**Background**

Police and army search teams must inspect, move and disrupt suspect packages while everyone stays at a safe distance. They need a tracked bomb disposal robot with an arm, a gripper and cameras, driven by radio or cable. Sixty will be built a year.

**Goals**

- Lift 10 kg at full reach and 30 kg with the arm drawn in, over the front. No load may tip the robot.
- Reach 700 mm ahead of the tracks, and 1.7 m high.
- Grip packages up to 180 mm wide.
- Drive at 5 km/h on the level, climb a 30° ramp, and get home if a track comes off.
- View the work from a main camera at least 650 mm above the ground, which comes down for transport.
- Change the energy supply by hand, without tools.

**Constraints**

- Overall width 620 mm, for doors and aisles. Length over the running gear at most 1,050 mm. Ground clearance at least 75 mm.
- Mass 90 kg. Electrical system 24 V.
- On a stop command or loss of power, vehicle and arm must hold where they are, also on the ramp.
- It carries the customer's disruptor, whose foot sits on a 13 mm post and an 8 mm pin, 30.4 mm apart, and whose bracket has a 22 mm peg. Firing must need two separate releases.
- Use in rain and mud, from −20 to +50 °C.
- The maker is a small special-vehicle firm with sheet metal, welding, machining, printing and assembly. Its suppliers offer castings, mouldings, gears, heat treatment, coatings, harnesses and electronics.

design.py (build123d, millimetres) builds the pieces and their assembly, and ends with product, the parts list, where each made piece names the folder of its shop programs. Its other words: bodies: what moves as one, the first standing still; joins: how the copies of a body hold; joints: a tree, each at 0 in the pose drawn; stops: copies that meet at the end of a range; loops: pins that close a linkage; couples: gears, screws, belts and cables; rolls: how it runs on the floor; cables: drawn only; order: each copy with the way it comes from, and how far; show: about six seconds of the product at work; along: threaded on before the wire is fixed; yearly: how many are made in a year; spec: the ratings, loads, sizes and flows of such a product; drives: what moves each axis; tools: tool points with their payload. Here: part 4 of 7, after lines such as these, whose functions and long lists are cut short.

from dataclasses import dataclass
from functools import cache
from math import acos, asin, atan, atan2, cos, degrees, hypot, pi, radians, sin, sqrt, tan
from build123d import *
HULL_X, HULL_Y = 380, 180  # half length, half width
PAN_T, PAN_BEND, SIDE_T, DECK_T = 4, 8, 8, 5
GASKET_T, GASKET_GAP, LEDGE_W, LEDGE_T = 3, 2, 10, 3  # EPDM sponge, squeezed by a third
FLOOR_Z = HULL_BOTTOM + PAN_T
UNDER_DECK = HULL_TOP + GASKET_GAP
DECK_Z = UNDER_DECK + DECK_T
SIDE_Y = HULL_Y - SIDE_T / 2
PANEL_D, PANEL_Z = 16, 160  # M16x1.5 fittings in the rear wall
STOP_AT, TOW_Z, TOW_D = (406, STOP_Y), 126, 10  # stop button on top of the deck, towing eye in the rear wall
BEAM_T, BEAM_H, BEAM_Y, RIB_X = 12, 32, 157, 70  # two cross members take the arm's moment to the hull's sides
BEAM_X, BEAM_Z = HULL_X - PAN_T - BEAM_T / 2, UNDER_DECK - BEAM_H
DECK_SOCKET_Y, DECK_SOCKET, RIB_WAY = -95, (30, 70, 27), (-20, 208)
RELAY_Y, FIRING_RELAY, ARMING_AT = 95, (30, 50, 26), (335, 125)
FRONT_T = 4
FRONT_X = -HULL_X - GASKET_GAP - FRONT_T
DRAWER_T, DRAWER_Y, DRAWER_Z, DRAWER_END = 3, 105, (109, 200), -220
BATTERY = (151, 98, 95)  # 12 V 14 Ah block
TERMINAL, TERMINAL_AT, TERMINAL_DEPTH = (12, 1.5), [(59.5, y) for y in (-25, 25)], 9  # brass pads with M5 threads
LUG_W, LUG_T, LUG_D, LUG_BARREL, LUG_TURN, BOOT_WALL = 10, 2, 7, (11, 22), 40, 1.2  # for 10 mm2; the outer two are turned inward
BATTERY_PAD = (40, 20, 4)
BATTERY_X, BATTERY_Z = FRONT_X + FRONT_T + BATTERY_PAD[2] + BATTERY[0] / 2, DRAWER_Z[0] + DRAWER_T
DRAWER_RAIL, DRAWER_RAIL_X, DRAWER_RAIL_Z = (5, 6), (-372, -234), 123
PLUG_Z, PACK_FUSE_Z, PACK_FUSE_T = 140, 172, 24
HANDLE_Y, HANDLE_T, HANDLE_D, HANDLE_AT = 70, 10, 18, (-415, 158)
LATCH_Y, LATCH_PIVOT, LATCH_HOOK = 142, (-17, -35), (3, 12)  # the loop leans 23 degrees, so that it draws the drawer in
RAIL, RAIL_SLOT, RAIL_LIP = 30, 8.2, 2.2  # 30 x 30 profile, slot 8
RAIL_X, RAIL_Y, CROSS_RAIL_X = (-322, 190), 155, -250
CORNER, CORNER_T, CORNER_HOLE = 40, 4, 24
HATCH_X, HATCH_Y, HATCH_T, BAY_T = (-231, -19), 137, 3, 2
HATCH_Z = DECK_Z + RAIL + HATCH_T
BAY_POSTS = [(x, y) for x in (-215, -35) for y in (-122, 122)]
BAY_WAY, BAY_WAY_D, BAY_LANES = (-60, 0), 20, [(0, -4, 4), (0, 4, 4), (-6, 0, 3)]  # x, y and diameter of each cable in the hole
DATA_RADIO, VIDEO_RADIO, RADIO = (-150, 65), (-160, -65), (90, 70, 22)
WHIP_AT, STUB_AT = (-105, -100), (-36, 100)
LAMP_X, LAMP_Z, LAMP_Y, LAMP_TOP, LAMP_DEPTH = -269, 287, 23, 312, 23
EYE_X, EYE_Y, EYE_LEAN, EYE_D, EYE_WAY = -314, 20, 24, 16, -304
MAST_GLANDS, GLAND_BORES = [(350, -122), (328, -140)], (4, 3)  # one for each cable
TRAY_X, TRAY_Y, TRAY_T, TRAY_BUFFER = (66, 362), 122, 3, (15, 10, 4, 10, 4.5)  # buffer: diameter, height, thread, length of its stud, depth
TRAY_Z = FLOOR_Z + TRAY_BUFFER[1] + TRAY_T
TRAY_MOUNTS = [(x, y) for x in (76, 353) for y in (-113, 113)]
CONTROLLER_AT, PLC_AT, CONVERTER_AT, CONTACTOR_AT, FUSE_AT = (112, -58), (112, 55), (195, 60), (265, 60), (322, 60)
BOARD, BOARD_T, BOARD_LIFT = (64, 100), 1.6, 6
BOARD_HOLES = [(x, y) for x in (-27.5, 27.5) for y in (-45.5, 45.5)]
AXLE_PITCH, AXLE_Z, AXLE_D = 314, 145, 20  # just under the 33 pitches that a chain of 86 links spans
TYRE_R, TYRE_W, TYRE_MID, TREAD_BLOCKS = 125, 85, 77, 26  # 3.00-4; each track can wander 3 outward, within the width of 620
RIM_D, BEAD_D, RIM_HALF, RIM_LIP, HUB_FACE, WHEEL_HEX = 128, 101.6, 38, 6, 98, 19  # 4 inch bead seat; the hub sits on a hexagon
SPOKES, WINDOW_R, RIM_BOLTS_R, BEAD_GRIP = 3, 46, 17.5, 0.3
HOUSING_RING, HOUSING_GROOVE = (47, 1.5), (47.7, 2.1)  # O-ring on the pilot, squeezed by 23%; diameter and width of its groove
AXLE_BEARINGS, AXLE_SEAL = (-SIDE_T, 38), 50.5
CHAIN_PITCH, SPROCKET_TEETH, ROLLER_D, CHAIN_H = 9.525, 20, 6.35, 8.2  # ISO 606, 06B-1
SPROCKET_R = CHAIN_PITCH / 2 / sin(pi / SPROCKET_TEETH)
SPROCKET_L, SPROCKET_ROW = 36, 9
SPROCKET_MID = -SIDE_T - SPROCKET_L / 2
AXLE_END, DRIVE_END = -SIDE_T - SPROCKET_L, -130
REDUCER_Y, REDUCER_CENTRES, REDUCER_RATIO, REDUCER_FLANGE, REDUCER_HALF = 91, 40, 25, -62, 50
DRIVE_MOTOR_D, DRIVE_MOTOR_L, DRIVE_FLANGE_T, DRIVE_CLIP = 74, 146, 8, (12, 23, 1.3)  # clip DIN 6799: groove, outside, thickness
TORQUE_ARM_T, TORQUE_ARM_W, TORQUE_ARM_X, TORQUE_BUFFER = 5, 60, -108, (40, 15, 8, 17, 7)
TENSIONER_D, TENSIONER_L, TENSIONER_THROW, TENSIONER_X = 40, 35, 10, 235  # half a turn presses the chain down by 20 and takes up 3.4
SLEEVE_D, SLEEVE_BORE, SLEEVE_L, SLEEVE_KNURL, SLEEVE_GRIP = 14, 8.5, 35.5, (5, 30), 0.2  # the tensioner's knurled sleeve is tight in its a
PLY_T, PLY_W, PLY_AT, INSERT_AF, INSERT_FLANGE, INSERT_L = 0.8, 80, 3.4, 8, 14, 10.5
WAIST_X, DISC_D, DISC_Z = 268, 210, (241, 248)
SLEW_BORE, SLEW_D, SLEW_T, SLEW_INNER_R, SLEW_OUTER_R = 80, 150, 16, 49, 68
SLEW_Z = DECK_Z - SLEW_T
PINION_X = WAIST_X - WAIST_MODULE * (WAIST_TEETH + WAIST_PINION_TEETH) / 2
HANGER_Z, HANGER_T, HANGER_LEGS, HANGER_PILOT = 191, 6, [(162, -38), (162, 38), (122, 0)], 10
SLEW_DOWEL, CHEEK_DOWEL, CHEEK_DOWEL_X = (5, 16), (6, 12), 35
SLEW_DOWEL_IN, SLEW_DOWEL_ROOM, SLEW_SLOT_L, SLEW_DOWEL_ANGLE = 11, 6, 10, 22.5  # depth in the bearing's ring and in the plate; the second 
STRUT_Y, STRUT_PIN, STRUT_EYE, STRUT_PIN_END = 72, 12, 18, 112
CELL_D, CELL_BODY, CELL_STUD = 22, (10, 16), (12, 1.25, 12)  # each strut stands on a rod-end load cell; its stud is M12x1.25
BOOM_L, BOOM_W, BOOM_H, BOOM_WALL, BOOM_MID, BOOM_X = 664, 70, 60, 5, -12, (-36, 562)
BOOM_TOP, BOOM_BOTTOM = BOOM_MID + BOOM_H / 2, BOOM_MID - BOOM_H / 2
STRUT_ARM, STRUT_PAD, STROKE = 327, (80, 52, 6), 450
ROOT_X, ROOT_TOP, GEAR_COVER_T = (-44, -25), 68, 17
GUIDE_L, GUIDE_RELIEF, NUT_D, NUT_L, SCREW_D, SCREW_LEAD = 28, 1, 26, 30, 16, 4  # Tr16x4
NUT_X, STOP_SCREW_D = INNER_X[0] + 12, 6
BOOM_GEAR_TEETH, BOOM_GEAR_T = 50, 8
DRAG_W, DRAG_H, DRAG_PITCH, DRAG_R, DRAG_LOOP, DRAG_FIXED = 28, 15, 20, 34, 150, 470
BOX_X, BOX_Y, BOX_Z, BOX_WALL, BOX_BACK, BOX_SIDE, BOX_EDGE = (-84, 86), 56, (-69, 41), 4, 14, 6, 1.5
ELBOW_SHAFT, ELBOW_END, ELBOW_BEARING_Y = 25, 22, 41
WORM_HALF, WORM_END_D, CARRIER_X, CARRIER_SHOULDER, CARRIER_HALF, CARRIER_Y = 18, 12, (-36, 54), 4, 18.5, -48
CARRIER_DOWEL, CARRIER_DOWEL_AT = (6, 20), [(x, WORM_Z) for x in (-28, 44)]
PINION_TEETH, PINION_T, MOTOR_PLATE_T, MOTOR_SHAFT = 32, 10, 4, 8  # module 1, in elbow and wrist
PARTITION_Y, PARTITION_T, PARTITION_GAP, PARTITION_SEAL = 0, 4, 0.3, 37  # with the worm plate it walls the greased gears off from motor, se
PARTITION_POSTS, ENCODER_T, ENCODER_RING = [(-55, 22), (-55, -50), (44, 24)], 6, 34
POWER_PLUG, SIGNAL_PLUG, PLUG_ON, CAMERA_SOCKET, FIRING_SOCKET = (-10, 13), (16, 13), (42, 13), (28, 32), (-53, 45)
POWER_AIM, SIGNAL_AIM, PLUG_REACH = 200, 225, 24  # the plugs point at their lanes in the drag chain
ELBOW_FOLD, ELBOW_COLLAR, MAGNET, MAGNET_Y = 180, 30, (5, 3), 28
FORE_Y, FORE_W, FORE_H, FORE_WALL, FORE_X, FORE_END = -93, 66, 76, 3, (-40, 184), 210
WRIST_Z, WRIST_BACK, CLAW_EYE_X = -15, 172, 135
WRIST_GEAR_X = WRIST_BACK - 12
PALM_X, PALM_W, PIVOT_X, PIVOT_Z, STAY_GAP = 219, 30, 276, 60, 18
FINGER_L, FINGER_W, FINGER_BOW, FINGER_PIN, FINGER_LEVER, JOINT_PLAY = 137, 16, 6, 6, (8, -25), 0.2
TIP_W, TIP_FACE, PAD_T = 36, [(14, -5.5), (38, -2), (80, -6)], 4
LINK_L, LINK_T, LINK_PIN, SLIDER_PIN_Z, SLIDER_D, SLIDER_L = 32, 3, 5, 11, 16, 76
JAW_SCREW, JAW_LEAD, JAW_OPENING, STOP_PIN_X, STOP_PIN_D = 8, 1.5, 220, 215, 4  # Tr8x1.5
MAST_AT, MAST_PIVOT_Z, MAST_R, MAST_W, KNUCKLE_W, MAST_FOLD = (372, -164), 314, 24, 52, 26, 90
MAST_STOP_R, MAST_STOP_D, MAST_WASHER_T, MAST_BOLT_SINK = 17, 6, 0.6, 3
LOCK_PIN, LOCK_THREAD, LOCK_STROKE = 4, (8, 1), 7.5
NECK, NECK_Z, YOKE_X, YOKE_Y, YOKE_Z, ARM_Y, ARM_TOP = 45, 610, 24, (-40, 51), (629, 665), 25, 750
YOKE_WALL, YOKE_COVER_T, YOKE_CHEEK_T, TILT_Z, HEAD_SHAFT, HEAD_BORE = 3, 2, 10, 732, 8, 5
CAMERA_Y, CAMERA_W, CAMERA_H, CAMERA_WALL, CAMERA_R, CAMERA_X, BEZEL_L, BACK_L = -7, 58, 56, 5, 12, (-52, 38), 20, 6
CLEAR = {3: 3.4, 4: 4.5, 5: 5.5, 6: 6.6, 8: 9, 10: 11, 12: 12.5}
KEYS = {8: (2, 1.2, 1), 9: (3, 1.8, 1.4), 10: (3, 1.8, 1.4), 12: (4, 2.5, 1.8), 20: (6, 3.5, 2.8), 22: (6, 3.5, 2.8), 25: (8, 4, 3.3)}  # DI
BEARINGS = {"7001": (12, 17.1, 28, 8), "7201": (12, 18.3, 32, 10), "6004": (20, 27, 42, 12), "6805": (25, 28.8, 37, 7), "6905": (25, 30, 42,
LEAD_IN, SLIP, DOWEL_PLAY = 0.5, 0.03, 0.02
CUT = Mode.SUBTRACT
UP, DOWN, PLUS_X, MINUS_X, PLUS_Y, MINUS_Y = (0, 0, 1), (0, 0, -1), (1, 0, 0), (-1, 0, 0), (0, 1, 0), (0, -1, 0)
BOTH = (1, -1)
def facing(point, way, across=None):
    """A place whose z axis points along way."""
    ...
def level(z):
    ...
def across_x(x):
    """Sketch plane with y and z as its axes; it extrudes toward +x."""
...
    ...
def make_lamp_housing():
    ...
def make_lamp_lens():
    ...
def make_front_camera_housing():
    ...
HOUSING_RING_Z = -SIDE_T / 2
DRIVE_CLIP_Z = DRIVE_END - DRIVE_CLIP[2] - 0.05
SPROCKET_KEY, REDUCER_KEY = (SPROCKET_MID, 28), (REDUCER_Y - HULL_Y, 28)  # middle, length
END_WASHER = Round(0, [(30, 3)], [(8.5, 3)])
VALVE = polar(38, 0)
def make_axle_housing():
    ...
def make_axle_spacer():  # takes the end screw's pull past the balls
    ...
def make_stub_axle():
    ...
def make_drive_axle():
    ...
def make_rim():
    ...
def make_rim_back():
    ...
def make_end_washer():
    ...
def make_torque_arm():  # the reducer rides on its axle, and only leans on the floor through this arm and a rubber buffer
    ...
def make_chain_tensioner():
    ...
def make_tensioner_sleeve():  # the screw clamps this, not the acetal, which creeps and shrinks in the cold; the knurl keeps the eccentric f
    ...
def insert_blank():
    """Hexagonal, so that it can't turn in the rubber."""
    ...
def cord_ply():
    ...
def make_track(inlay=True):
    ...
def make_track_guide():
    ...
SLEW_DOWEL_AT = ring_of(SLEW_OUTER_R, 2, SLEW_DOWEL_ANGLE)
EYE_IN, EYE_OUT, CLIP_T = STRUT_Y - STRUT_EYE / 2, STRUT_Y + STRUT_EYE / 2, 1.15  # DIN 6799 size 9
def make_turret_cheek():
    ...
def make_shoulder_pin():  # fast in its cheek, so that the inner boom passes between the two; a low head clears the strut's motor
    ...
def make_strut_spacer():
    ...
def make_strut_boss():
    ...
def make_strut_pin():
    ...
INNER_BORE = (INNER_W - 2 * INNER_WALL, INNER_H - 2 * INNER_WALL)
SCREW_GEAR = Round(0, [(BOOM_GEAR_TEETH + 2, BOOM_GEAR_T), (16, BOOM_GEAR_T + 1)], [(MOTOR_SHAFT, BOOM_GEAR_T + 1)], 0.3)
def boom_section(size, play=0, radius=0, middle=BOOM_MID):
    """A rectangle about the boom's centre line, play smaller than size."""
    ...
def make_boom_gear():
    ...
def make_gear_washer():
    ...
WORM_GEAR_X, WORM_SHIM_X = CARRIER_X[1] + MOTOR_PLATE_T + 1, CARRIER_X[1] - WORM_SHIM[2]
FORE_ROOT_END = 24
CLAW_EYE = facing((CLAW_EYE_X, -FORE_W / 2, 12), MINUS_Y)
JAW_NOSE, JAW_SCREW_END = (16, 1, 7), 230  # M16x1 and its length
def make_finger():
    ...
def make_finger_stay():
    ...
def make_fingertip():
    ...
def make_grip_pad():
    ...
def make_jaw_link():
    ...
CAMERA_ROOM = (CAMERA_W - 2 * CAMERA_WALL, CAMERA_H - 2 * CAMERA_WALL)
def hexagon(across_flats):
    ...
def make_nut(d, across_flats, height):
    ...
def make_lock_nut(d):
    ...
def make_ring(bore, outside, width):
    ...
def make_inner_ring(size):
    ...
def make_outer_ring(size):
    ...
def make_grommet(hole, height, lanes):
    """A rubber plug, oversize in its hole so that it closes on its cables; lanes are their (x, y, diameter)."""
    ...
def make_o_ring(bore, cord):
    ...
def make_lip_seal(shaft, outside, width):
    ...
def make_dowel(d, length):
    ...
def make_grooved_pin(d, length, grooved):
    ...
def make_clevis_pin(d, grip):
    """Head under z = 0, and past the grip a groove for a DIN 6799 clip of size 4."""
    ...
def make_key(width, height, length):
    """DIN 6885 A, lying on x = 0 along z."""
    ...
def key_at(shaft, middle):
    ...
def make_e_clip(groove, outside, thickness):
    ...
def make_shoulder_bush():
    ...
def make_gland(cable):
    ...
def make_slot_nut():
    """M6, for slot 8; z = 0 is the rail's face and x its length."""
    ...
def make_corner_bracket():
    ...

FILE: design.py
# ================================================================ bought units
def make_tyre():
    half, bead, lip, tread = TYRE_W / 2, BEAD_D / 2 - BEAD_GRIP, RIM_HALF - RIM_LIP, TYRE_R - 5
    wall = [(bead, lip), (RIM_D / 2 + 0.5, lip), (RIM_D / 2 + 3, half - 4, 3), (88, half - 0.5, 30), (112, half - 6, 16), (tread, 14, 40)]
    air = [(bead + 5, lip - 6, 3), (88, half - 6, 20), (108, half - 11, 12), (tread - 5, 12, 30)]
    mirrored = lambda side: side + [(r, -z, *radius) for r, z, *radius in side[::-1]]
    crown = [(tread - 3, -9), (TYRE_R, -8), (TYRE_R, 8), (tread - 3, 9)]
    flank = [(tread - 4, 12), (TYRE_R - 1, 13), (TYRE_R - 4.5, 25), (tread - 9, 26)]
    shoulder = [(tread - 10, 28), (TYRE_R - 6.5, 29), (TYRE_R - 13, half - 3), (98, half), (97, half - 5)]
    step, blocks = 360 / TREAD_BLOCKS, []
    for row, count, share, shift in ((crown, 1, 0.74, 0), (flank, 1, 0.74, 0.5), (shoulder, 2, 0.6, 0)):
        for side in BOTH[: 1 if row is crown else 2]:
            one = Solid.revolve(Plane.XZ * outline([(r, side * z) for r, z in row]), share * step / count, Axis.Z)
            blocks += [Rot(0, 0, (k / count + shift) * step) * one for k in range(count * TREAD_BLOCKS)]
    with BuildPart() as tyre:
        add(spun(mirrored(wall)))
        add(blocks)
        add([spun([(r - 1.2, side * (half - 6)), (r + 1.2, side * (half - 6)), (r + 1.2, side * crest, 0.8), (r - 1.2, side * crest, 0.8)]) for r, crest in ((74, half - 1.2), (92, half - 0.5)) for side in BOTH])  # sidewall ribs
        add(spun(mirrored(air)), mode=CUT)
        rod([facing((0, 0, 4.5), PLUS_X)], 7, (VALVE[0], bead + 2))
        rod([Pos(*VALVE, 0)], 8, (0.5, 26))
    return tyre.part


def make_track_ply():
    with BuildPart() as ply:
        add(cord_ply())
        cut(INSERT_AT, insert_blank())
    return ply.part


def make_track_insert():
    with BuildPart() as insert:
        add(insert_blank())
        drill(upward([(0, 0)], 0), guide_screws.d, INSERT_L - 1.5)
    return insert.part


def make_sprocket(rows):
    """Along z about its middle; rows are the heights of its tooth rings."""
    with BuildPart() as sprocket:
        turn(Round(-SPROCKET_L / 2, [(26, 2 - SPROCKET_L / 2), (44, SPROCKET_L / 2 - 2), (26, SPROCKET_L / 2)], [(AXLE_D, SPROCKET_L / 2)]))
        with BuildSketch(*[level(z - 2.6) for z in rows]):
            Circle(SPROCKET_R + 2)
            Circle(20, mode=CUT)
            with PolarLocations(SPROCKET_R, SPROCKET_TEETH):
                Circle(ROLLER_D / 2 + 0.1, mode=CUT)
                Polygon((-1, -3), (3, -4.4), (3, 4.4), (-1, 3), align=None, mode=CUT)
        extrude(amount=5.2)
        keyway(AXLE_D, about(SPROCKET_L / 2))
    return sprocket.part


def make_chain():
    """Closed round sprockets at x = 0 and x = AXLE_PITCH, in the plane y = 0."""
    links, step = round(AXLE_PITCH / CHAIN_PITCH), 360 / SPROCKET_TEETH
    run = [(AXLE_PITCH * k / links, SPROCKET_R) for k in range(links)] + [polar(SPROCKET_R, 90 - k * step, (AXLE_PITCH, 0)) for k in range(SPROCKET_TEETH // 2)]
    pins = from_side(run + [(AXLE_PITCH - x, -z) for x, z in run], 0, PLUS_Y)
    with BuildPart() as chain:
        with BuildSketch(across_y(5.4), across_y(-2.9)):
            with Locations((AXLE_PITCH / 2, 0)):
                SlotCenterToCenter(AXLE_PITCH, 2 * SPROCKET_R + CHAIN_H)
                SlotCenterToCenter(AXLE_PITCH, 2 * SPROCKET_R - CHAIN_H, mode=CUT)
        extrude(amount=2.5)
        rod(pins, ROLLER_D, about(3))
    return chain.part


def make_reducer_case():
    foot = FLOOR_Z + 3 - AXLE_Z
    worm = facing((0, 0, REDUCER_CENTRES), PLUS_X)
    with BuildPart() as case:
        prism(across_y(39), panel(about(REDUCER_HALF), (foot, 44), 8), 78)
        rod([worm], 58, (REDUCER_FLANGE, 54))
        prism(across_x(REDUCER_FLANGE), panel(about(DRIVE_MOTOR_D / 2), about(DRIVE_MOTOR_D / 2, REDUCER_CENTRES), 6), 11)
        rod([facing((0, 0, 0), PLUS_Y)], 30.2, about(40), CUT)
        rod([facing((0, 0, 0), PLUS_Y)], 58, about(10.2), CUT)
        rod([worm], 24.2, (REDUCER_FLANGE, 46), CUT)
        drill(reducer_screws.places, reducer_screws.d, reducer_screws.length + 2)
        drill(local([facing((REDUCER_FLANGE, 0, REDUCER_CENTRES), PLUS_X)], drive_motor_screws.places), drive_motor_screws.d, 18)
    return case.part


def make_reducer_output():
    with BuildPart() as output:
        turn(Round(DRIVE_END, [(30, REDUCER_KEY[0] - 10), (55, REDUCER_KEY[0] + 10), (30, AXLE_END)], [(AXLE_D, AXLE_END)]))
        keyway(AXLE_D, (DRIVE_END, AXLE_END))
    return output.part


def make_reducer_worm():
    with BuildPart() as worm:
        turn(Round(2, [(24, 107.9)], [(9 + SLIP, 19.1), (0, 107.9)]))
        keyway(9, (2, 19.1))
    return worm.part


def make_drive_motor():
    """Brake and encoder lie in its tail."""
    with BuildPart() as motor:
        turn(Round(-DRIVE_MOTOR_L, [(64, -116), (DRIVE_MOTOR_D - 0.5, -DRIVE_FLANGE_T)], edge=1))
        prism(level(-DRIVE_FLANGE_T), panel(about(DRIVE_MOTOR_D / 2), about(DRIVE_MOTOR_D / 2), 6), DRIVE_FLANGE_T)
        rod(ORIGIN, 9.1, (-136, 0), CUT)
        rod(ORIGIN, 54.4, (-106, -16), CUT)
        drive_motor_screws.clear(DRIVE_FLANGE_T)
    return motor.part


def make_drive_rotor():
    with BuildPart() as rotor:
        turn(Round(-135, [(9, -105.8), (54, -16.2), (9, 19)], edge=0.3))
        add(key_at(9, 11) * make_key(3, 3, 14))
    return rotor.part


def make_gearmotor(d, gearhead, length, bolt_circle, shaft=MOTOR_SHAFT, screw=3):
    """Planetary gearhead, coreless motor and encoder, behind its face at z = 0."""
    with BuildPart() as motor:
        turn(Round(-length, [(d - 6, 12 - length), (d - 2, -gearhead), (d, 0)]))
        drill(ORIGIN, shaft + 0.1, 24)
        rod(ORIGIN, 14.2, (-20, -8), CUT)
        drill(downward(ring_of(bolt_circle / 2, 4, 45), 0), screw, 7)
    return motor.part


def make_motor_shaft(d, key, end):
    """A gearmotor's output with its key; key is (middle, length)."""
    width, deep, _ = KEYS[d]
    with BuildPart() as shaft:
        turn(Round(-23, [(d, -19.9), (14, -8.1), (d, 0), (d - SLIP, end)], edge=0.3))
        add(key_at(d, key[0]) * make_key(width, width, key[1]))
    return shaft.part


def make_waist_motor():
    with BuildPart() as motor:
        prism(level(-38), panel(about(30), (-30, 42), 8), 38)
        rod([facing((0, 26, -19), MINUS_X)], 36, (30, 98))
        rod(ORIGIN, 24, (0, 3))
        rod(ORIGIN, 12.1, (-24, 3), CUT)
        rod(ORIGIN, 14.2, (-20, -8), CUT)
        drill([Pos(-PINION_X, 0, -HANGER_Z) * at for at in waist_motor_screws.places], waist_motor_screws.d, 18)
    return motor.part


def make_slew_inner_ring():
    with BuildPart() as ring:
        turn(Round(SLEW_Z, [(116, SLEW_Z + 4), (116, 122, SLEW_Z + 8), (122, 116, SLEW_Z + 12), (116, DECK_Z)], [(SLEW_BORE, DECK_Z)]))
        drill(waist_gear_screws.places, CLEAR[waist_gear_screws.d], 32)
    return ring.part


def make_slew_outer_ring():
    with BuildPart() as ring:
        turn(Round(SLEW_Z, [(SLEW_D, DECK_Z)], [(120.5, SLEW_Z + 1), (116.1, SLEW_Z + 4), (116.1, 122.1, SLEW_Z + 8), (122.1, 116.1, SLEW_Z + 12), (116.1, DECK_Z - 1), (120.5, DECK_Z)], 0))
        drill([Pos(-WAIST_X, 0, 0) * at for at in slew_screws.places], slew_screws.d, 26)
        drill(downward(SLEW_DOWEL_AT, DECK_Z), SLEW_DOWEL[0], SLEW_DOWEL_IN)
    return ring.part


STRUT_TUBE, PISTON_L, STRUT_GLAND_L = 235, 24, 20
PISTON_X = STRUT_TUBE - STRUT_GLAND_L - (STRUT_RANGE[1] - STRUT_L)
ALONG_X = [facing((0, 0, 0), PLUS_X)]


def make_strut_case():
    motor = [facing((0, 0, 40), PLUS_X)]
    with BuildPart() as case:
        for x, thick, grow in ((11, 10, 0), (21, 3, -1), (24, 9, 0)):
            prism(across_x(x), panel(about(20 + grow), (-20 - grow, 60 + grow), 9), thick)
        prism(across_x(33), panel(about(18.5), about(18.5), 6), STRUT_TUBE - 39)
        prism(across_x(STRUT_TUBE - 6), panel(about(19), about(19), 6), 6)
        rod(motor, 38, (33, 95))
        rod(motor, 14, (95, 98))
        rod([facing((0, y, 40), PLUS_X) for y in about(13)], 6, (95, 97))
        rod(ALONG_X, 26, (PISTON_X - PISTON_L - (STRUT_L - STRUT_RANGE[0]), STRUT_TUBE - STRUT_GLAND_L), CUT)
        rod(ALONG_X, 20.1, (STRUT_TUBE - STRUT_GLAND_L, STRUT_TUBE), CUT)
        rod([facing((STRUT_TUBE - 10, 0, -18.5), DOWN)], 5.5, (0, 1.5))  # the screw that holds its nose cap
        rod(ALONG_X, CELL_D + 1, CELL_BODY, CUT)
        rod(ALONG_X, CELL_STUD[0], (CELL_BODY[1], CELL_BODY[1] + CELL_STUD[2] + 2), CUT)
    return case.part


def make_load_cell():
    with BuildPart() as cell:
        prism(across_y(STRUT_EYE / 2), outline([(-11, -11, 9), (CELL_BODY[0], -11, 2), (CELL_BODY[0], 11, 2), (-11, 11, 9)]), STRUT_EYE)
        rod(ALONG_X, CELL_D, CELL_BODY)
        rod(ALONG_X, CELL_STUD[0], (CELL_BODY[1], CELL_BODY[1] + CELL_STUD[2]))
        drill(from_side([(0, 0)], STRUT_EYE / 2), STRUT_PIN, STRUT_EYE)
    return cell.part


def make_strut_rod():
    with BuildPart() as ram:
        rod(ALONG_X, 25.9, (PISTON_X - PISTON_L, PISTON_X))
        rod(ALONG_X, 20, (PISTON_X, STRUT_L - 9))
        prism(across_y(STRUT_EYE / 2), panel((STRUT_L - 14, STRUT_L + 11), about(11), 9), STRUT_EYE)
        drill(from_side([(STRUT_L, 0)], STRUT_EYE / 2), STRUT_PIN, STRUT_EYE)
        for side in BOTH:
            block((STRUT_L - 16, STRUT_L), about(2, side * (STRUT_EYE / 2 + 2)), about(12), CUT)
    return ram.part


def make_lead_screw():
    gear = ROOT_X[0] - BOOM_GEAR_T
    with BuildPart() as screw:
        turn(Round(gear, [(MOTOR_SHAFT, ROOT_X[0] + 0.5), (journal("7001"), ROOT_X[1]), (SCREW_D, NUT_X + NUT_L + STROKE + 8)]))
        add(key_at(MOTOR_SHAFT, gear + 4.2) * make_key(2, 2, 7))
        drill(upward([(0, 0)], gear), screw_end_screws.d, 10)
    return screw.part


def make_lead_nut():
    with BuildPart() as nut:
        prism(across_x(NUT_X - 8), boom_section(INNER_BORE, 1, 4), 8)
        rod([LEAD_SCREW], NUT_D, (NUT_X, NUT_X + NUT_L))
        rod([LEAD_SCREW], SCREW_D + 0.1, (NUT_X - 8, NUT_X + NUT_L), CUT)
        nut_screws.clear(8)
    return nut.part


def drag_path():
    """Centre line of the drag chain: fixed end, start and end of the loop, its centre, moving end."""
    low = BOOM_TOP + DRAG_H / 2
    centre, end = (DRAG_LOOP, low + DRAG_R), (BOOM_L + BOX_X[0], BOX_Z[1] + DRAG_H / 2)
    span = hypot(end[0] - centre[0], end[1] - centre[1])
    leave = degrees(atan2(end[1] - centre[1], end[0] - centre[0]) + acos(DRAG_R / span))
    return (DRAG_FIXED, low), (DRAG_LOOP, low), polar(DRAG_R, leave, centre), centre, end


def make_drag_chain():
    fixed, enter, leave, centre, end = drag_path()
    path = Wire([Edge.make_line(fixed, enter), Edge.make_three_point_arc(enter, (centre[0] - DRAG_R, centre[1]), leave), Edge.make_line(leave, end)])
    count = round(path.length / DRAG_PITCH)
    link_at = lambda share: Pos(path.position_at(share)) * Rot(0, 0, degrees(atan2(path.tangent_at(share).Y, path.tangent_at(share).X)))
    half = DRAG_H / 2
    with BuildSketch() as sides:
        for edge in path.edges():
            trace(edge, DRAG_H)
        with Locations(*[link_at(k / count) * Pos(0, side * half) for k in range(1, count) for side in BOTH]):
            Rectangle(2.5, 2.5, rotation=45, mode=CUT)
    with BuildSketch() as bars:
        with Locations(*[link_at((k + 0.5) / count) * Pos(0, side * (half - 1.4)) for k in range(count) for side in BOTH]):
            Rectangle(10, 2)
    with BuildPart() as chain:
        for y in (DRAG_W / 2, 3 - DRAG_W / 2):
            extrude(across_y(y) * sides.sketch, amount=3, dir=MINUS_Y)
        extrude(across_y(DRAG_W / 2 - 1) * bars.sketch, amount=DRAG_W - 2, dir=MINUS_Y)
        block((DRAG_FIXED - 3, DRAG_FIXED + 16), about(DRAG_W / 2), (BOOM_TOP, BOOM_TOP + 2))
        drag_fixed_screws.clear(2)
    return chain.part


def make_drag_chain_end():
    with BuildPart() as end:
        prism(across_x(BOX_X[0] + 1), channel(about(DRAG_W / 2), BOX_Z[1], BOX_Z[1] + DRAG_H, 2, 0.1), 17)
        drag_moving_screws.clear(2)
    return end.part


def make_cable_clip():
    """P-clip for the arm's three cables along x, under a screw at the origin."""
    slot = lambda d, first, last: panel((CLIP_LANES[last] - d / 2, CLIP_LANES[first] + d / 2), about(d / 2, HARNESS_D / 2), d / 2)
    wrap = lambda wall: slot(HARNESS_D + 2 * wall, 0, 1) + slot(FIRING_D + 2 * wall, 1, 2)
    with BuildPart() as clip:
        block(about(5), (CLIP_LANES[0], 4.5), (-1.5, 0))
        prism(across_x(-5), wrap(1.2), 10)
        prism(across_x(-5), wrap(0), 10, CUT)
        drill(ORIGIN, CLEAR[clip_screws.d], 2)
    return clip.part


def make_angle_plug(capped=False):
    """Panel socket M16x1.5 with its right-angle plug, whose cable leaves along x, or with a flat cap."""
    with BuildPart() as plug:
        turn(Round(-8, [(PANEL_D, 0), (20, 6.5 if capped else 16)]))
        if not capped:
            rod([facing((0, 0, 7.5), PLUS_X)], 13, (0, PLUG_REACH))
    return plug.part


def make_firing_socket():
    """A sealed box that its cable is potted into, with the socket and its cap on top."""
    x, y = FIRING_SOCKET
    with BuildPart() as socket:
        prism(level(BOX_Z[1]), panel((BOX_X[0] + 4, x), about(9, y), 3), 2)
        prism(level(BOX_Z[1]), panel(about(9, x), about(9, y), 3), 12)
        rod(downward([FIRING_SOCKET], BOX_Z[1]), 14, (12, 18))
        firing_socket_screws.clear(2)
    return socket.part


def make_firing_relay():
    length, width, height = FIRING_RELAY
    with BuildPart() as relay:
        prism(across_x(RIB_X + BEAM_T / 2), panel(about(width / 2, RELAY_Y), about(height / 2, BEAM_Z + BEAM_H / 2), 3), length)
        drill(relay_screws.places, relay_screws.d, relay_screws.length + 1)
    return relay.part


def make_deck_socket():
    """Its hood clamps the deck's leads; the plug goes in from below."""
    length, width, height = DECK_SOCKET
    with BuildPart() as socket:
        prism(level(UNDER_DECK - 1 - height), panel((RIB_X + BEAM_T / 2, RIB_X + BEAM_T / 2 + length), about(width / 2, DECK_SOCKET_Y), 3), height)
        prism(level(UNDER_DECK - 1 - height), panel(about(8, RIB_X + (BEAM_T + length) / 2), about(28, DECK_SOCKET_Y), 2), 8, CUT)
        drill(deck_socket_screws.places, deck_socket_screws.d, deck_socket_screws.length + 1)
    return socket.part


def make_deck_plug():
    length, width, height = DECK_SOCKET
    face, middle = UNDER_DECK - 1 - height, RIB_X + (BEAM_T + length) / 2
    with BuildPart() as plug:
        prism(level(face - 22), panel(about(length / 2 - 1, middle), about(width / 2, DECK_SOCKET_Y), 3), 22)
        prism(level(face), panel(about(8, middle), about(28, DECK_SOCKET_Y), 2), 7)
    return plug.part


def make_tow_eye():
    with BuildPart() as eye:
        turn(Round(-17, [(TOW_D, 0), (25, 16, 8)]))
        with Locations(facing((0, 0, 22), PLUS_Y)):
            Torus(17.5, 5)
    return eye.part


def make_lock_case():
    with BuildPart() as case:
        turn(Round(-10, [(LOCK_THREAD[0], 0), (9, 14)], [(LOCK_PIN + 0.1, -2), (6.1, 2 + LOCK_STROKE), (LOCK_PIN + 0.1, 14)], 0))
        prism(level(0), hexagon(10) - Face(Wire.make_circle(4)), 4)
    return case.part


def make_lock_pin():
    """Its spring pushes it into the knuckle when the mast stands upright."""
    with BuildPart() as pin:
        turn(Round(-19, [(LOCK_PIN, -2), (6, 2), (LOCK_PIN, 14.5), (10, 16, 22), (16, 26)], edge=0.3))
    return pin.part


def make_buffer(d, height, thread_d, stud, insert):
    """Rubber between two steel discs: a stud on the upper one, a blind insert in the lower."""
    with BuildPart() as buffer:
        turn(Round(0, [(d, height), (thread_d, height + stud)], [(thread_d, insert), (0, height + stud)], 0.3))
    return buffer.part


def make_battery_pad():
    length, width, thickness = BATTERY_PAD
    with BuildPart() as pad:
        prism(level(0), panel(about(length / 2), about(width / 2), 3), thickness)
    return pad.part


def make_elbow_encoder():
    with BuildPart() as case:
        with BuildSketch(across_y(ELBOW_BEARING_Y)):
            Circle(20)
            add(panel(about(15), (0, 29), 4))
            Circle(ENCODER_RING / 2 + 0.2, mode=CUT)
        extrude(amount=ENCODER_T)
        drill(encoder_screws.places, encoder_screws.d, BOX_Y - ELBOW_BEARING_Y + ENCODER_T)
    return case.part


def make_end_sensor():
    """Its sensing tip reaches along -x."""
    tip = MAGNET_Y - BOX_Y - 2.5
    with BuildPart() as sensor:
        prism(level(tip), panel(about(8), about(8), 2), -BOX_SIDE - tip)
        prism(level(tip), panel((-19, 0), about(4), 2), 5)
        drill(ORIGIN, sensor_screws.d, BOX_SIDE + 7)
    return sensor.part


def make_jaw_motor():
    with BuildPart() as motor:
        turn(Round(WRIST_GEAR_X - 92, [(10, WRIST_GEAR_X - 86), (26, WRIST_GEAR_X - 42), (28, WRIST_GEAR_X), (JAW_NOSE[0], WRIST_GEAR_X + JAW_NOSE[2])]))
        rod(ORIGIN, JAW_SCREW + 0.1, (WRIST_GEAR_X - 20, WRIST_BACK), CUT)
        rod(ORIGIN, 16.2, (WRIST_GEAR_X - 14, WRIST_GEAR_X - 6), CUT)
    return motor.part


def make_jaw_screw():
    with BuildPart() as screw:
        turn(Round(WRIST_GEAR_X - 19, [(JAW_SCREW, WRIST_GEAR_X - 13.9), (16, WRIST_GEAR_X - 6.1), (JAW_SCREW, JAW_SCREW_END)], edge=0.3))
    return screw.part


SLIP_RING_X = (FORE_ROOT_END, WRIST_GEAR_X - 92)


def make_slip_ring():
    with BuildPart() as case:
        turn(Round(SLIP_RING_X[0] - 8, [(12, SLIP_RING_X[0]), (24, SLIP_RING_X[1] - 10)], [(0, SLIP_RING_X[0] + 8), (14.1, SLIP_RING_X[1] - 10)]))
    return case.part


def make_slip_rotor():
    with BuildPart() as rotor:
        turn(Round(SLIP_RING_X[0] + 9, [(14, SLIP_RING_X[1] + 5)], [(0, SLIP_RING_X[1]), (10, SLIP_RING_X[1] + 5)], 0.3))
    return rotor.part


def make_head_motor():
    with BuildPart() as motor:
        prism(level(-20), panel((-11, 35), about(15), 6), 20)
        drill(ORIGIN, HEAD_SHAFT + 0.1, 20)
        rod(ORIGIN, 14.2, (-12, -5), CUT)
        drill(HEAD_MOTOR_HOLES, 3, 10)
    return motor.part


def make_head_shaft():
    with BuildPart() as shaft:
        turn(Round(-13.5, [(HEAD_SHAFT, -11.9), (14, -5.1), (HEAD_SHAFT + 0.02, 11)], [(HEAD_BORE, 11)], 0.3))
    return shaft.part


def make_zoom_camera():
    floor = -CAMERA_ROOM[1] / 2
    with BuildPart() as camera:
        prism(across_x(-42), panel(about(20), (floor, 20), 6), 72)
        rod(ALONG_X, 32, (30, CAMERA_X[1] + BEZEL_L - 8))
        drill(camera_screws.places, 3, 11)
    return camera.part


def make_disc(d, thickness):
    with BuildPart() as disc:
        rod(ORIGIN, d, (0, thickness))
    return disc.part


def make_bullet_camera():
    with BuildPart() as camera:
        turn(Round(-20, [(EYE_D, 0)], [(0, -1), (10, 0)]))
    return camera.part

def make_rear_camera():
    with BuildPart() as camera:
        prism(across_y(18), panel((2, 38), (0, 58), 2), 36)
        drill([facing((38, 0, 38), PLUS_X)], 22, 2)
        prism(across_x(1), panel(about(9), (34, 52), 1), 1)
        drill([REAR_EYE.inverse() * at for at in rear_eye_screws.places], 3, 11)
    return camera.part


def make_claw_camera():
    with BuildPart() as camera:
        prism(level(0), panel(about(8), about(21), 4), 5)
        prism(across_x(-20), panel(about(12), (0, 24), 5), 44)
        drill([facing((24, 0, 12), PLUS_X)], 16, 2)
        claw_eye_screws.clear(5, at=CLAW_EYE)
    return camera.part


def make_lamp_module():
    with BuildPart() as lamp:
        prism(across_x(LAMP_X + LAMP_DEPTH - 3), panel(about(16), about(13, LAMP_Z), 4), 3)
        rod(from_end(grid(about(8), about(7, LAMP_Z)), LAMP_X + LAMP_DEPTH - 3, MINUS_X), 12, (0, 10))
    return lamp.part


def make_battery():
    length, width, height = BATTERY
    with BuildPart() as battery:
        prism(level(0), panel(about(length / 2), about(width / 2), 4), height)
        chamfer(battery.edges().group_by(Axis.Z)[0], 1)
        rod(downward(TERMINAL_AT, height), TERMINAL[0], (0, TERMINAL[1]))
        drill(downward(TERMINAL_AT, height + TERMINAL[1]), terminal_screws.d, TERMINAL_DEPTH)
    return battery.part


LUG_AXIS = [facing((0, 0, LUG_D / 2), PLUS_X)]


def make_terminal_lug():
    with BuildPart() as lug:
        prism(level(0), panel((-LUG_W / 2, LUG_BARREL[0]), about(LUG_W / 2), 2), LUG_T)
        rod(LUG_AXIS, LUG_D, (LUG_BARREL[0] - 3, LUG_BARREL[1]))
        rod(LUG_AXIS, LUG_D - 2, LUG_BARREL, CUT)
        terminal_screws.clear(LUG_T)
    return lug.part


def make_terminal_boot():
    """Its sleeve grips the lug's barrel, and its cap is pulled over the screw."""
    half, low = TERMINAL[0] / 2 + 0.3, 0.2 - TERMINAL[1]
    room = panel((-half, LUG_BARREL[0] + 1), about(half), 3)
    with BuildPart() as boot:
        prism(level(low), offset(room, BOOT_WALL, mode=Mode.PRIVATE), LUG_D + BOOT_WALL - low)
        rod(LUG_AXIS, LUG_D + 2 * BOOT_WALL - 0.2, LUG_BARREL)
        prism(level(low), room, LUG_D + 0.1 - low, CUT)
        rod(LUG_AXIS, LUG_D - 0.2, LUG_BARREL, CUT)
    return boot.part


def make_box(size, ribs=0):
    """A bought electrical unit, standing on z = 0 on two M4 screws, with a row of sockets on top."""
    length, width, height = size
    with BuildPart() as box:
        prism(level(0), panel(about(length / 2), about(width / 2), 3), height - 6)
        block((2 - length / 2, 14 - length / 2), about(width / 2 - 6), (height - 6, height))
        for k in range(ribs):
            block(about(1, length / 2 - 4 - 7 * k), about(width / 2 - 4), (height - 6, height))
        drill(upward(under((0, 0)), 0), 4, 7)
    return box.part


def make_drawer_plug():
    with BuildPart() as plug:
        prism(across_x(DRAWER_END), panel(about(26), about(11, PLUG_Z), 3), 20)
        rod(from_end(grid(about(8), [PLUG_Z]), DRAWER_END + 20, PLUS_X), 8, (0, 16))
        drill(plug_screws.places, 4, 12)
    return plug.part


def make_pack_fuse():
    with BuildPart() as fuse:
        prism(across_x(DRAWER_END), panel(about(30), about(11, PACK_FUSE_Z), 4), PACK_FUSE_T)
        drill(pack_fuse_screws.places, 4, 12)
    return fuse.part


def make_drawer_socket():
    with BuildPart() as socket:
        prism(across_x(DRAWER_END + 21), panel(about(26), (FLOOR_Z, PLUG_Z + 12), 2), 30)
        seat(from_end(grid(about(8), [PLUG_Z]), DRAWER_END + 21, MINUS_X), 8.05, 18)
        drill(socket_screws.places, 4, 14)
    return socket.part


def make_latch():
    """Base, lever and wire loop, shut; the origin is on the drawer's face at deck level."""
    with BuildPart() as latch:
        block((-5, 0), about(9), (-72, -32))
        prism(across_y(11), outline([(-5, -30), (-21, -30, 3), (-22, -42, 4), (-8, -82, 1), (-5, -82)]), 22)
        rod(from_side([LATCH_PIVOT, LATCH_HOOK], 0, PLUS_Y), 6, about(16))
        for y in about(14):
            prism(across_y(y + 1.5), outline([(x + side * 1.5, z) for (x, z), side in zip((LATCH_PIVOT, LATCH_PIVOT, LATCH_HOOK, LATCH_HOOK), (-1, 1, 1, -1))]), 3)
        drill(latch_screws.places, 3, FRONT_T + 5)
    return latch.part


def make_latch_keeper():
    with BuildPart() as keeper:
        prism(across_y(11), outline([(34, 0), (34, 2), (16, 2), (10, 14), (6, 14), (6, 9), (0, 9), (0, 12), (-2, 12), (-2, 6), (0, 0)]), 22)
        keeper_screws.clear(2)
    return keeper.part


def make_antenna(base, whip, height):
    with BuildPart() as antenna:
        turn(Round(-9, [(6, 0), (12, 6), (base, 40), (base, whip, 48), (whip, height - 8), (whip + 1.5, height)], edge=0.3))
    return antenna.part


def make_panel_fitting(*head):
    """A fitting for a 16 mm panel hole; head gives the lengths in front of the panel."""
    with BuildPart() as fitting:
        turn(Round(-30, [(14, -14), (PANEL_D, 0), *head]))
    return fitting.part


def make_rear_lamp():
    with BuildPart() as lamp:
        add(make_panel_fitting((44, 14)))
        rod(downward(ring_of(12, 4, 45), 14), 12, (0, 2))
    return lamp.part


# ================================================================ places of the repeated small parts
FLIP = Rot(180, 0, 0)
AXLE_BEARING_AT = [wheel * Pos(0, 0, z) for wheel in WHEELS for z in AXLE_BEARINGS]
END_SPROCKET_AT = [wheel * Pos(0, 0, SPROCKET_MID) * Rot(180 * (k % 2), 0, 0) for k, wheel in enumerate(END_WHEELS)]
CHAIN_AT = [Pos(x, side * (HULL_Y + SPROCKET_MID + row), AXLE_Z) for side in SIDES for x, row in ((-AXLE_PITCH, SPROCKET_ROW), (0, -SPROCKET_ROW))]
AXLE_WASHER_AT = [wheel * Pos(0, 0, AXLE_END - END_WASHER.end) for wheel in END_WHEELS]
DRIVE_CLIP_AT = [wheel * Pos(0, 0, DRIVE_CLIP_Z + 0.02) for wheel in MIDDLE_WHEELS]
RAIL_NUT_AT = [at * Pos(0, 0, -DECK_T) for at in rail_screws.places]
CORNER_NUT_AT = [at * Pos(0, 0, -CORNER_T) * Rot(0, 0, 90) for at in local(CORNERS, corner_screws.places)]
BATTERY_PAD_AT = from_end(grid(about(55), [PLUG_Z]), FRONT_X + FRONT_T, PLUS_X) + from_end(grid(about(55), [PLUG_Z]), DRAWER_END - DRAWER_T, MINUS_X)
BATTERY_PAD_AT += [facing((BATTERY_X, side * (DRAWER_Y - DRAWER_T), PLUG_Z + 20), (0, -side, 0)) for side in SIDES]
STANDOFF_AT = local(BOARDS, [Pos(x, y, -BOARD_LIFT - TRAY_T) for x, y in BOARD_HOLES])
BOOM_CLIP_AT = [BOOM * end * Pos(0, 0, EYE_OUT + 0.22) for end in STRUT_ENDS]
AXLE_CLIP_AT = [STRUT_AXLE * turned * Pos(0, 0, EYE_OUT + 0.22) for turned in (Location(), FLIP)]
SCREW_BEARING_AT = [BOOM * LEAD_SCREW * Pos(0, 0, x) for x in (ROOT_X[0], ROOT_X[1] - 8)]
SCREW_GEAR_AT = BOOM * LEAD_SCREW * Pos(0, 0, ROOT_X[0] - SCREW_GEAR.end)
BOOM_SHAFT_L, PINION_SHAFT_L = BOOM_X[0] - ROOT_X[0] + SCREW_GEAR.end, MOTOR_PLATE_T + 1 + PINION_T
WORM_BEARING_AT = [ELBOW * WORM * Pos(0, 0, x) for x in (CARRIER_X[0], WORM_SHIM_X - BEARINGS["7201"][3])]
ELBOW_SIDES = [ELBOW * ELBOW_AXLE * turned for turned in (FLIP, Location())]  # in the cover, in the housing
WRIST_BEARING_AT = [HAND * SPINDLE * Pos(0, 0, x) for x in (WRIST_BACK, FORE_END - 7)]
PAN_BEARING_AT = [YOKE * Pos(0, 0, z) for z in (NECK_Z, NECK_Z + 7)]
LINK_Y = FINGER_W / 2 + JOINT_PLAY + LINK_T / 2
STOP_PIN_AT = [jaw * facing((STOP_PIN_X, SLIDER_D / 2 + 12.5, 0), MINUS_Y) for jaw in JAWS]
MAST_STOP = polar(MAST_STOP_R, 270, (0, MAST_PIVOT_Z))


def pins_across(frames, points, grip, clip_opens=MINUS_X):
    """Places of pins that go in from +y."""
    return [frame * facing((x, grip / 2, z), MINUS_Y, clip_opens) for frame in frames for x, z in points]


LINK_GRIP = 2 * LINK_Y + LINK_T
PALM_PIN_AT = pins_across(JAWS, [(PIVOT_X, PIVOT_Z), (PIVOT_X, PIVOT_Z + STAY_GAP)], PALM_W)
TIP_PIN_AT = pins_across(local(JAWS, [TIP]), [(0, 0), (0, STAY_GAP)], TIP_W)
LINK_PIN_AT = pins_across(local(JAWS, [LINK]), [(0, 0), (LINK_L, 0)], LINK_GRIP, UP)
PALM_CLIP_AT, TIP_CLIP_AT, LINK_CLIP_AT = [local(pins, [Pos(0, 0, grip + 0.12)]) for pins, grip in ((PALM_PIN_AT, PALM_W), (TIP_PIN_AT, TIP_W), (LINK_PIN_AT, LINK_GRIP))]


if __name__ == "__main__":
    hull_side, handle_arm, runner, battery, latch, keeper = make_hull_side(), make_handle_arm(), make_drawer_runner(), make_battery(), make_latch(), make_latch_keeper()
    long_rail, corner, slot_nut, board = make_long_rail(), make_corner_bracket(), make_slot_nut(), make_driver_board()
    drawer_rail, boot, torque_arm, torque_buffer, drive_clip = make_drawer_rail(), make_terminal_boot(), make_torque_arm(), make_buffer(*TORQUE_BUFFER), make_e_clip(*DRIVE_CLIP)
    slew_dowel, cheek_dowel, carrier_dowel = make_dowel(*SLEW_DOWEL), make_dowel(*CHEEK_DOWEL), make_dowel(*CARRIER_DOWEL)
    buffer, standoff, bay_post, panel_nut, antenna_nut = make_buffer(*TRAY_BUFFER), make_ring(3, 4.2, BOARD_LIFT + TRAY_T), make_nut(4, 7, RAIL - BAY_T), make_nut(PANEL_D, 24, 8), make_nut(6, 10, 5.2)
    housing, stub_axle, drive_axle, rim, rim_back, tyre, washer = make_axle_housing(), make_stub_axle(), make_drive_axle(), make_rim(), make_rim_back(), make_tyre(), make_end_washer()
    inner = {size: make_inner_ring(size) for size in BEARINGS}
    outer = {size: make_outer_ring(size) for size in BEARINGS}
    axle_seal, elbow_seal, axle_key = make_lip_seal(25, 42, 7), make_lip_seal(ELBOW_SHAFT, 35, 5), make_key(6, 6, SPROCKET_KEY[1])
    sprocket, twin_sprocket, chain, tensioner = make_sprocket([SPROCKET_ROW]), make_sprocket(about(SPROCKET_ROW)), make_chain(), make_chain_tensioner()
    reducer, reducer_output, reducer_worm, drive_motor, drive_rotor = make_reducer_case(), make_reducer_output(), make_reducer_worm(), make_drive_motor(), make_drive_rotor()
    track, ply, insert, guide = make_track(), make_track_ply(), make_track_insert(), make_track_guide()
    cheek, bush, shoulder_pin, spacer, clip = make_turret_cheek(), make_shoulder_bush(), make_shoulder_pin(), make_strut_spacer(), make_e_clip(9, 18.5, 1.1)
    strut_case, strut_rod, strut_boss, strut_pin = make_strut_case(), make_strut_rod(), make_strut_boss(), make_strut_pin()
    boom_gear, gear_washer = make_boom_gear(), make_gear_washer()
    finger, stay, fingertip, pad, link = make_finger(), make_finger_stay(), make_fingertip(), make_grip_pad(), make_jaw_link()
    palm_pin, tip_pin, link_pin = make_clevis_pin(FINGER_PIN, PALM_W), make_clevis_pin(FINGER_PIN, TIP_W), make_clevis_pin(LINK_PIN, LINK_GRIP)
    claw_clip, stop_pin, ledge, axle_spacer = make_e_clip(4, 9, 0.7), make_grooved_pin(STOP_PIN_D, 14, 7), make_seal_ledge(), make_axle_spacer()
    magnet, tensioner_washer, tensioner_sleeve, deck_grommet = make_disc(*MAGNET), make_ring(8.4, 16, 1.6), make_tensioner_sleeve(), make_grommet(6, DECK_T, [(0, 0, 3)])
    battery_pad, cable_clip, angle_plug = make_battery_pad(), make_cable_clip(), make_angle_plug()
    head_motor, head_shaft, mast_washer = make_head_motor(), make_head_shaft(), make_ring(10.5, 26, MAST_WASHER_T)
    lug, tray_nut, torque_nut, housing_ring = make_terminal_lug(), make_lock_nut(TRAY_BUFFER[2]), make_lock_nut(TORQUE_BUFFER[2]), make_o_ring(*HOUSING_RING)
    load_cell, partition_post = make_load_cell(), make_nut(partition_screws.d, 7, PARTITION_Y - CARRIER_Y)

    assembly = Compound(children=[
        Location() * make_hull_pan(),  # Hull pan-1
        Location() * make_rear_beam(),  # Rear beam-1
        *[Pos(0, side * SIDE_Y, 0) * hull_side for side in SIDES],  # Hull side
        *[Pos(0, side * (HULL_Y - SIDE_T - LEDGE_W / 2), 0) * ledge for side in SIDES],  # Seal ledge
        Location() * make_deck_gasket(),  # Deck gasket-1
        Location() * make_deck(),  # Deck-1
        *deck_screws.fitted(),  # Deck screw
        *beam_screws.fitted(),  # Rear beam screw
        Location() * make_deck_rib(),  # Deck rib-1
        *rib_screws.fitted(),  # Deck rib screw
        Location() * make_deck_socket(),  # Deck socket-1
        Location() * make_deck_plug(),  # Deck plug-1
        *deck_socket_screws.fitted(),  # Deck socket screw
        STOP_BUTTON * make_panel_fitting((22, 8), (14, 16), (32, 26)),  # Stop button-1
        STOP_BUTTON * Pos(0, 0, -DECK_T - 8) * panel_nut,  # Stop nut-1
        ARMING_SWITCH * make_panel_fitting((22, 6), (12, 14)),  # Arming switch-1
        ARMING_SWITCH * Pos(0, 0, -DECK_T - 8) * panel_nut,  # Arming nut-1
        Location() * make_firing_relay(),  # Firing relay-1
        *relay_screws.fitted(),  # Relay screw
        PANEL_AT[0] * make_panel_fitting((22, 3), (14, 14)),  # Stop socket-1
        PANEL_AT[1] * make_panel_fitting((22, 6), (12, 20)),  # Key switch-1
        PANEL_AT[2] * make_panel_fitting((24, 3), (18, 16)),  # Tether socket-1
        PANEL_AT[3] * make_rear_lamp(),  # Rear lamp-1
        PANEL_AT[4] * make_panel_fitting((22, 7)),  # Breather-1
        *[at * Pos(0, 0, -PAN_T - 8) * panel_nut for at in PANEL_AT],  # Panel nut
        TOW_EYE * make_tow_eye(),  # Tow eye-1
        TOW_EYE * Pos(0, 0, -PAN_T - 2) * make_ring(10.5, 20, 2),  # Tow washer-1
        TOW_EYE * Pos(0, 0, -PAN_T - 2) * FLIP * make_nut(TOW_D, 16, 8.4),  # Tow nut-1

        Location() * make_drawer_front(),  # Drawer front-1
        Location() * make_drawer_gasket(),  # Drawer gasket-1
        Location() * make_drawer_tray(),  # Drawer tray-1
        *[Pos(0, side * (DRAWER_Y + DRAWER_RAIL[0] / 2), DRAWER_RAIL_Z) * Rot(180 * (side < 0), 0, 0) * drawer_rail for side in SIDES],  # Drawer rail
        CATCH * make_drawer_catch(),  # Drawer catch-1
        *catch_screws.fitted(),  # Catch screw
        *front_screws.fitted(),  # Front screw
        *[at * battery for at in BATTERIES],  # Battery
        *[at * lug for at in LUGS],  # Terminal lug
        *terminal_screws.fitted(),  # Terminal screw
        *[at * boot for at in LUGS],  # Terminal boot
        *[at * battery_pad for at in BATTERY_PAD_AT],  # Battery pad
        Location() * make_battery_strap(),  # Battery strap-1
        *strap_screws.fitted(),  # Strap screw
        Location() * make_drawer_plug(),  # Drawer plug-1
        *plug_screws.fitted(),  # Plug screw
        Location() * make_pack_fuse(),  # Pack fuse-1
        *pack_fuse_screws.fitted(),  # Pack fuse screw
        Location() * make_drawer_socket(),  # Drawer socket-1
        *socket_screws.fitted(),  # Socket screw
        *[at * runner for at in RUNNERS],  # Drawer runner
        *runner_screws.fitted(),  # Runner screw
        *[at * handle_arm for at in HANDLES],  # Handle arm
        facing((HANDLE_AT[0], 0, HANDLE_AT[1]), PLUS_Y) * make_handle_bar(),  # Handle bar-1
        *handle_screws.fitted(),  # Handle screw
        *bar_screws.fitted(),  # Bar screw
        *[at * latch for at in LATCHES],  # Latch
        *[at * keeper for at in LATCHES],  # Latch keeper
        *latch_screws.fitted(),  # Latch screw
        *keeper_screws.fitted(),  # Keeper screw

        Location() * make_electronics_tray(),  # Electronics tray-1
        *[Pos(x, y, FLOOR_Z) * buffer for x, y in TRAY_MOUNTS],  # Buffer
        *mount_screws.fitted(),  # Buffer screw
        *[at * tray_nut for at in downward(TRAY_MOUNTS, TRAY_Z)],  # Tray nut
        Pos(*CONTROLLER_AT, TRAY_Z) * make_box((76, 90, 40), 8),  # Drive controller-1
        Pos(*PLC_AT, TRAY_Z) * make_box((76, 96, 38)),  # Controller-1
        Pos(*CONVERTER_AT, TRAY_Z) * make_box((60, 74, 30), 6),  # Converter-1
        Pos(*CONTACTOR_AT, TRAY_Z) * make_box((50, 56, 56)),  # Contactor-1
        Pos(*FUSE_AT, TRAY_Z) * make_box((34, 70, 28)),  # Fuse block-1
        *box_screws.fitted(),  # Box screw
        *[at * standoff for at in STANDOFF_AT],  # Standoff
        *[at * board for at in BOARDS],  # Driver board
        *board_screws.fitted(),  # Board screw

        *[at * long_rail for at in LONG_RAILS],  # Long rail
        CROSS_RAIL * make_cross_rail(),  # Cross rail-1
        CROSS_RAIL * Pos(0, 0, -6) * make_grommet(6, 12, [(0, 0, 3)]),  # Rail grommet-1
        *[at * corner for at in CORNERS],  # Corner bracket
        *[at * slot_nut for at in RAIL_NUT_AT],  # Rail nut
        *[at * slot_nut for at in CORNER_NUT_AT],  # Corner nut
        *rail_screws.fitted(),  # Rail screw
        *corner_screws.fitted(),  # Corner screw
        Location() * make_radio_bay(),  # Radio bay-1
        *[Pos(x, y, DECK_Z + BAY_T) * bay_post for x, y in BAY_POSTS],  # Bay post
        *bay_screws.fitted(),  # Bay screw
        Pos(*DATA_RADIO, DECK_Z + BAY_T) * make_box(RADIO, 5),  # Data radio-1
        Pos(*VIDEO_RADIO, DECK_Z + BAY_T) * make_box(RADIO, 9),  # Video transmitter-1
        *radio_screws.fitted(),  # Radio screw
        Location() * make_hatch(),  # Hatch-1
        *hatch_screws.fitted(),  # Hatch screw
        Pos(*WHIP_AT, HATCH_Z) * make_antenna(8, 2.5, 170),  # Video antenna-1
        Pos(*STUB_AT, HATCH_Z) * make_antenna(10, 5, 116),  # Data antenna-1
        *[Pos(x, y, HATCH_Z - HATCH_T - 5.2) * antenna_nut for x, y in (WHIP_AT, STUB_AT)],  # Antenna nut
        Location() * make_lamp_housing(),  # Lamp housing-1
        Location() * make_lamp_module(),  # Front lamp-1
        Location() * make_lamp_lens(),  # Lamp lens-1
        *lamp_screws.fitted(),  # Lamp screw
        Location() * make_front_camera_housing(),  # Front camera housing-1
        FRONT_EYE * Pos(0, 0, -2) * make_bullet_camera(),  # Front camera-1
        *eye_screws.fitted(),  # Front camera screw
        Pos(*MAST_GLANDS[0], DECK_Z) * make_gland(GLAND_BORES[0]),  # Deck gland-1
        Pos(*MAST_GLANDS[1], DECK_Z) * make_gland(GLAND_BORES[1]),  # Rear camera gland-1
        Pos(*BAY_WAY, UNDER_DECK) * make_grommet(BAY_WAY_D, DECK_T, BAY_LANES),  # Bay grommet-1
        *[Pos(x, 0, UNDER_DECK) * deck_grommet for x in (CROSS_RAIL_X, EYE_WAY)],  # Deck grommet

        *[at * housing for at in AXLES],  # Axle housing
        *[at * Pos(0, 0, HOUSING_RING_Z) * housing_ring for at in AXLES],  # Housing O-ring
        *housing_screws.fitted(),  # Housing screw
        *[at * outer["6004"] for at in AXLE_BEARING_AT],  # Axle bearing outer
        *[at * inner["6004"] for at in AXLE_BEARING_AT],  # Axle bearing inner
        *[at * axle_spacer for at in WHEELS],  # Axle spacer
        *[at * Pos(0, 0, AXLE_SEAL) * axle_seal for at in AXLES],  # Axle seal
        *[at * stub_axle for at in END_WHEELS],  # Stub axle
        *[at * drive_axle for at in MIDDLE_WHEELS],  # Drive axle
        *[at * key_at(AXLE_D, SPROCKET_KEY[0]) * axle_key for at in WHEELS],  # Sprocket key
        *[at * key_at(AXLE_D, REDUCER_KEY[0]) * axle_key for at in MIDDLE_WHEELS],  # Reducer key
        *[at * sprocket for at in END_SPROCKET_AT],  # Sprocket
        *[at * Pos(0, 0, SPROCKET_MID) * twin_sprocket for at in MIDDLE_WHEELS],  # Twin sprocket
        *[at * washer for at in AXLE_WASHER_AT],  # Axle washer
        *axle_screws.fitted(),  # Axle screw
        *[at * drive_clip for at in DRIVE_CLIP_AT],  # Drive axle clip
        *[at * chain for at in CHAIN_AT],  # Chain

        *[at * Pos(TENSIONER_THROW, 0, 0) * tensioner for at in TENSIONERS],  # Chain tensioner
        *[at * tensioner_sleeve for at in TENSIONERS],  # Tensioner sleeve
        *[at * Pos(0, 0, SLEEVE_L) * tensioner_washer for at in TENSIONERS],  # Tensioner washer
        *tensioner_screws.fitted(),  # Tensioner screw
        *[at * reducer for at in REDUCERS],  # Reducer case
        *[at * reducer_output for at in MIDDLE_WHEELS],  # Reducer output
        *[at * reducer_worm for at in DRIVE_MOTORS],  # Reducer worm
        *reducer_screws.fitted(),  # Reducer screw
        *[at * torque_arm for at in REDUCERS],  # Torque arm
        *[at * Pos(TORQUE_ARM_X, 0, FLOOR_Z - AXLE_Z) * torque_buffer for at in REDUCERS],  # Torque buffer
        *[at * TORQUE_NUT * torque_nut for at in REDUCERS],  # Torque arm nut
        *torque_floor_screws.fitted(),  # Torque buffer screw
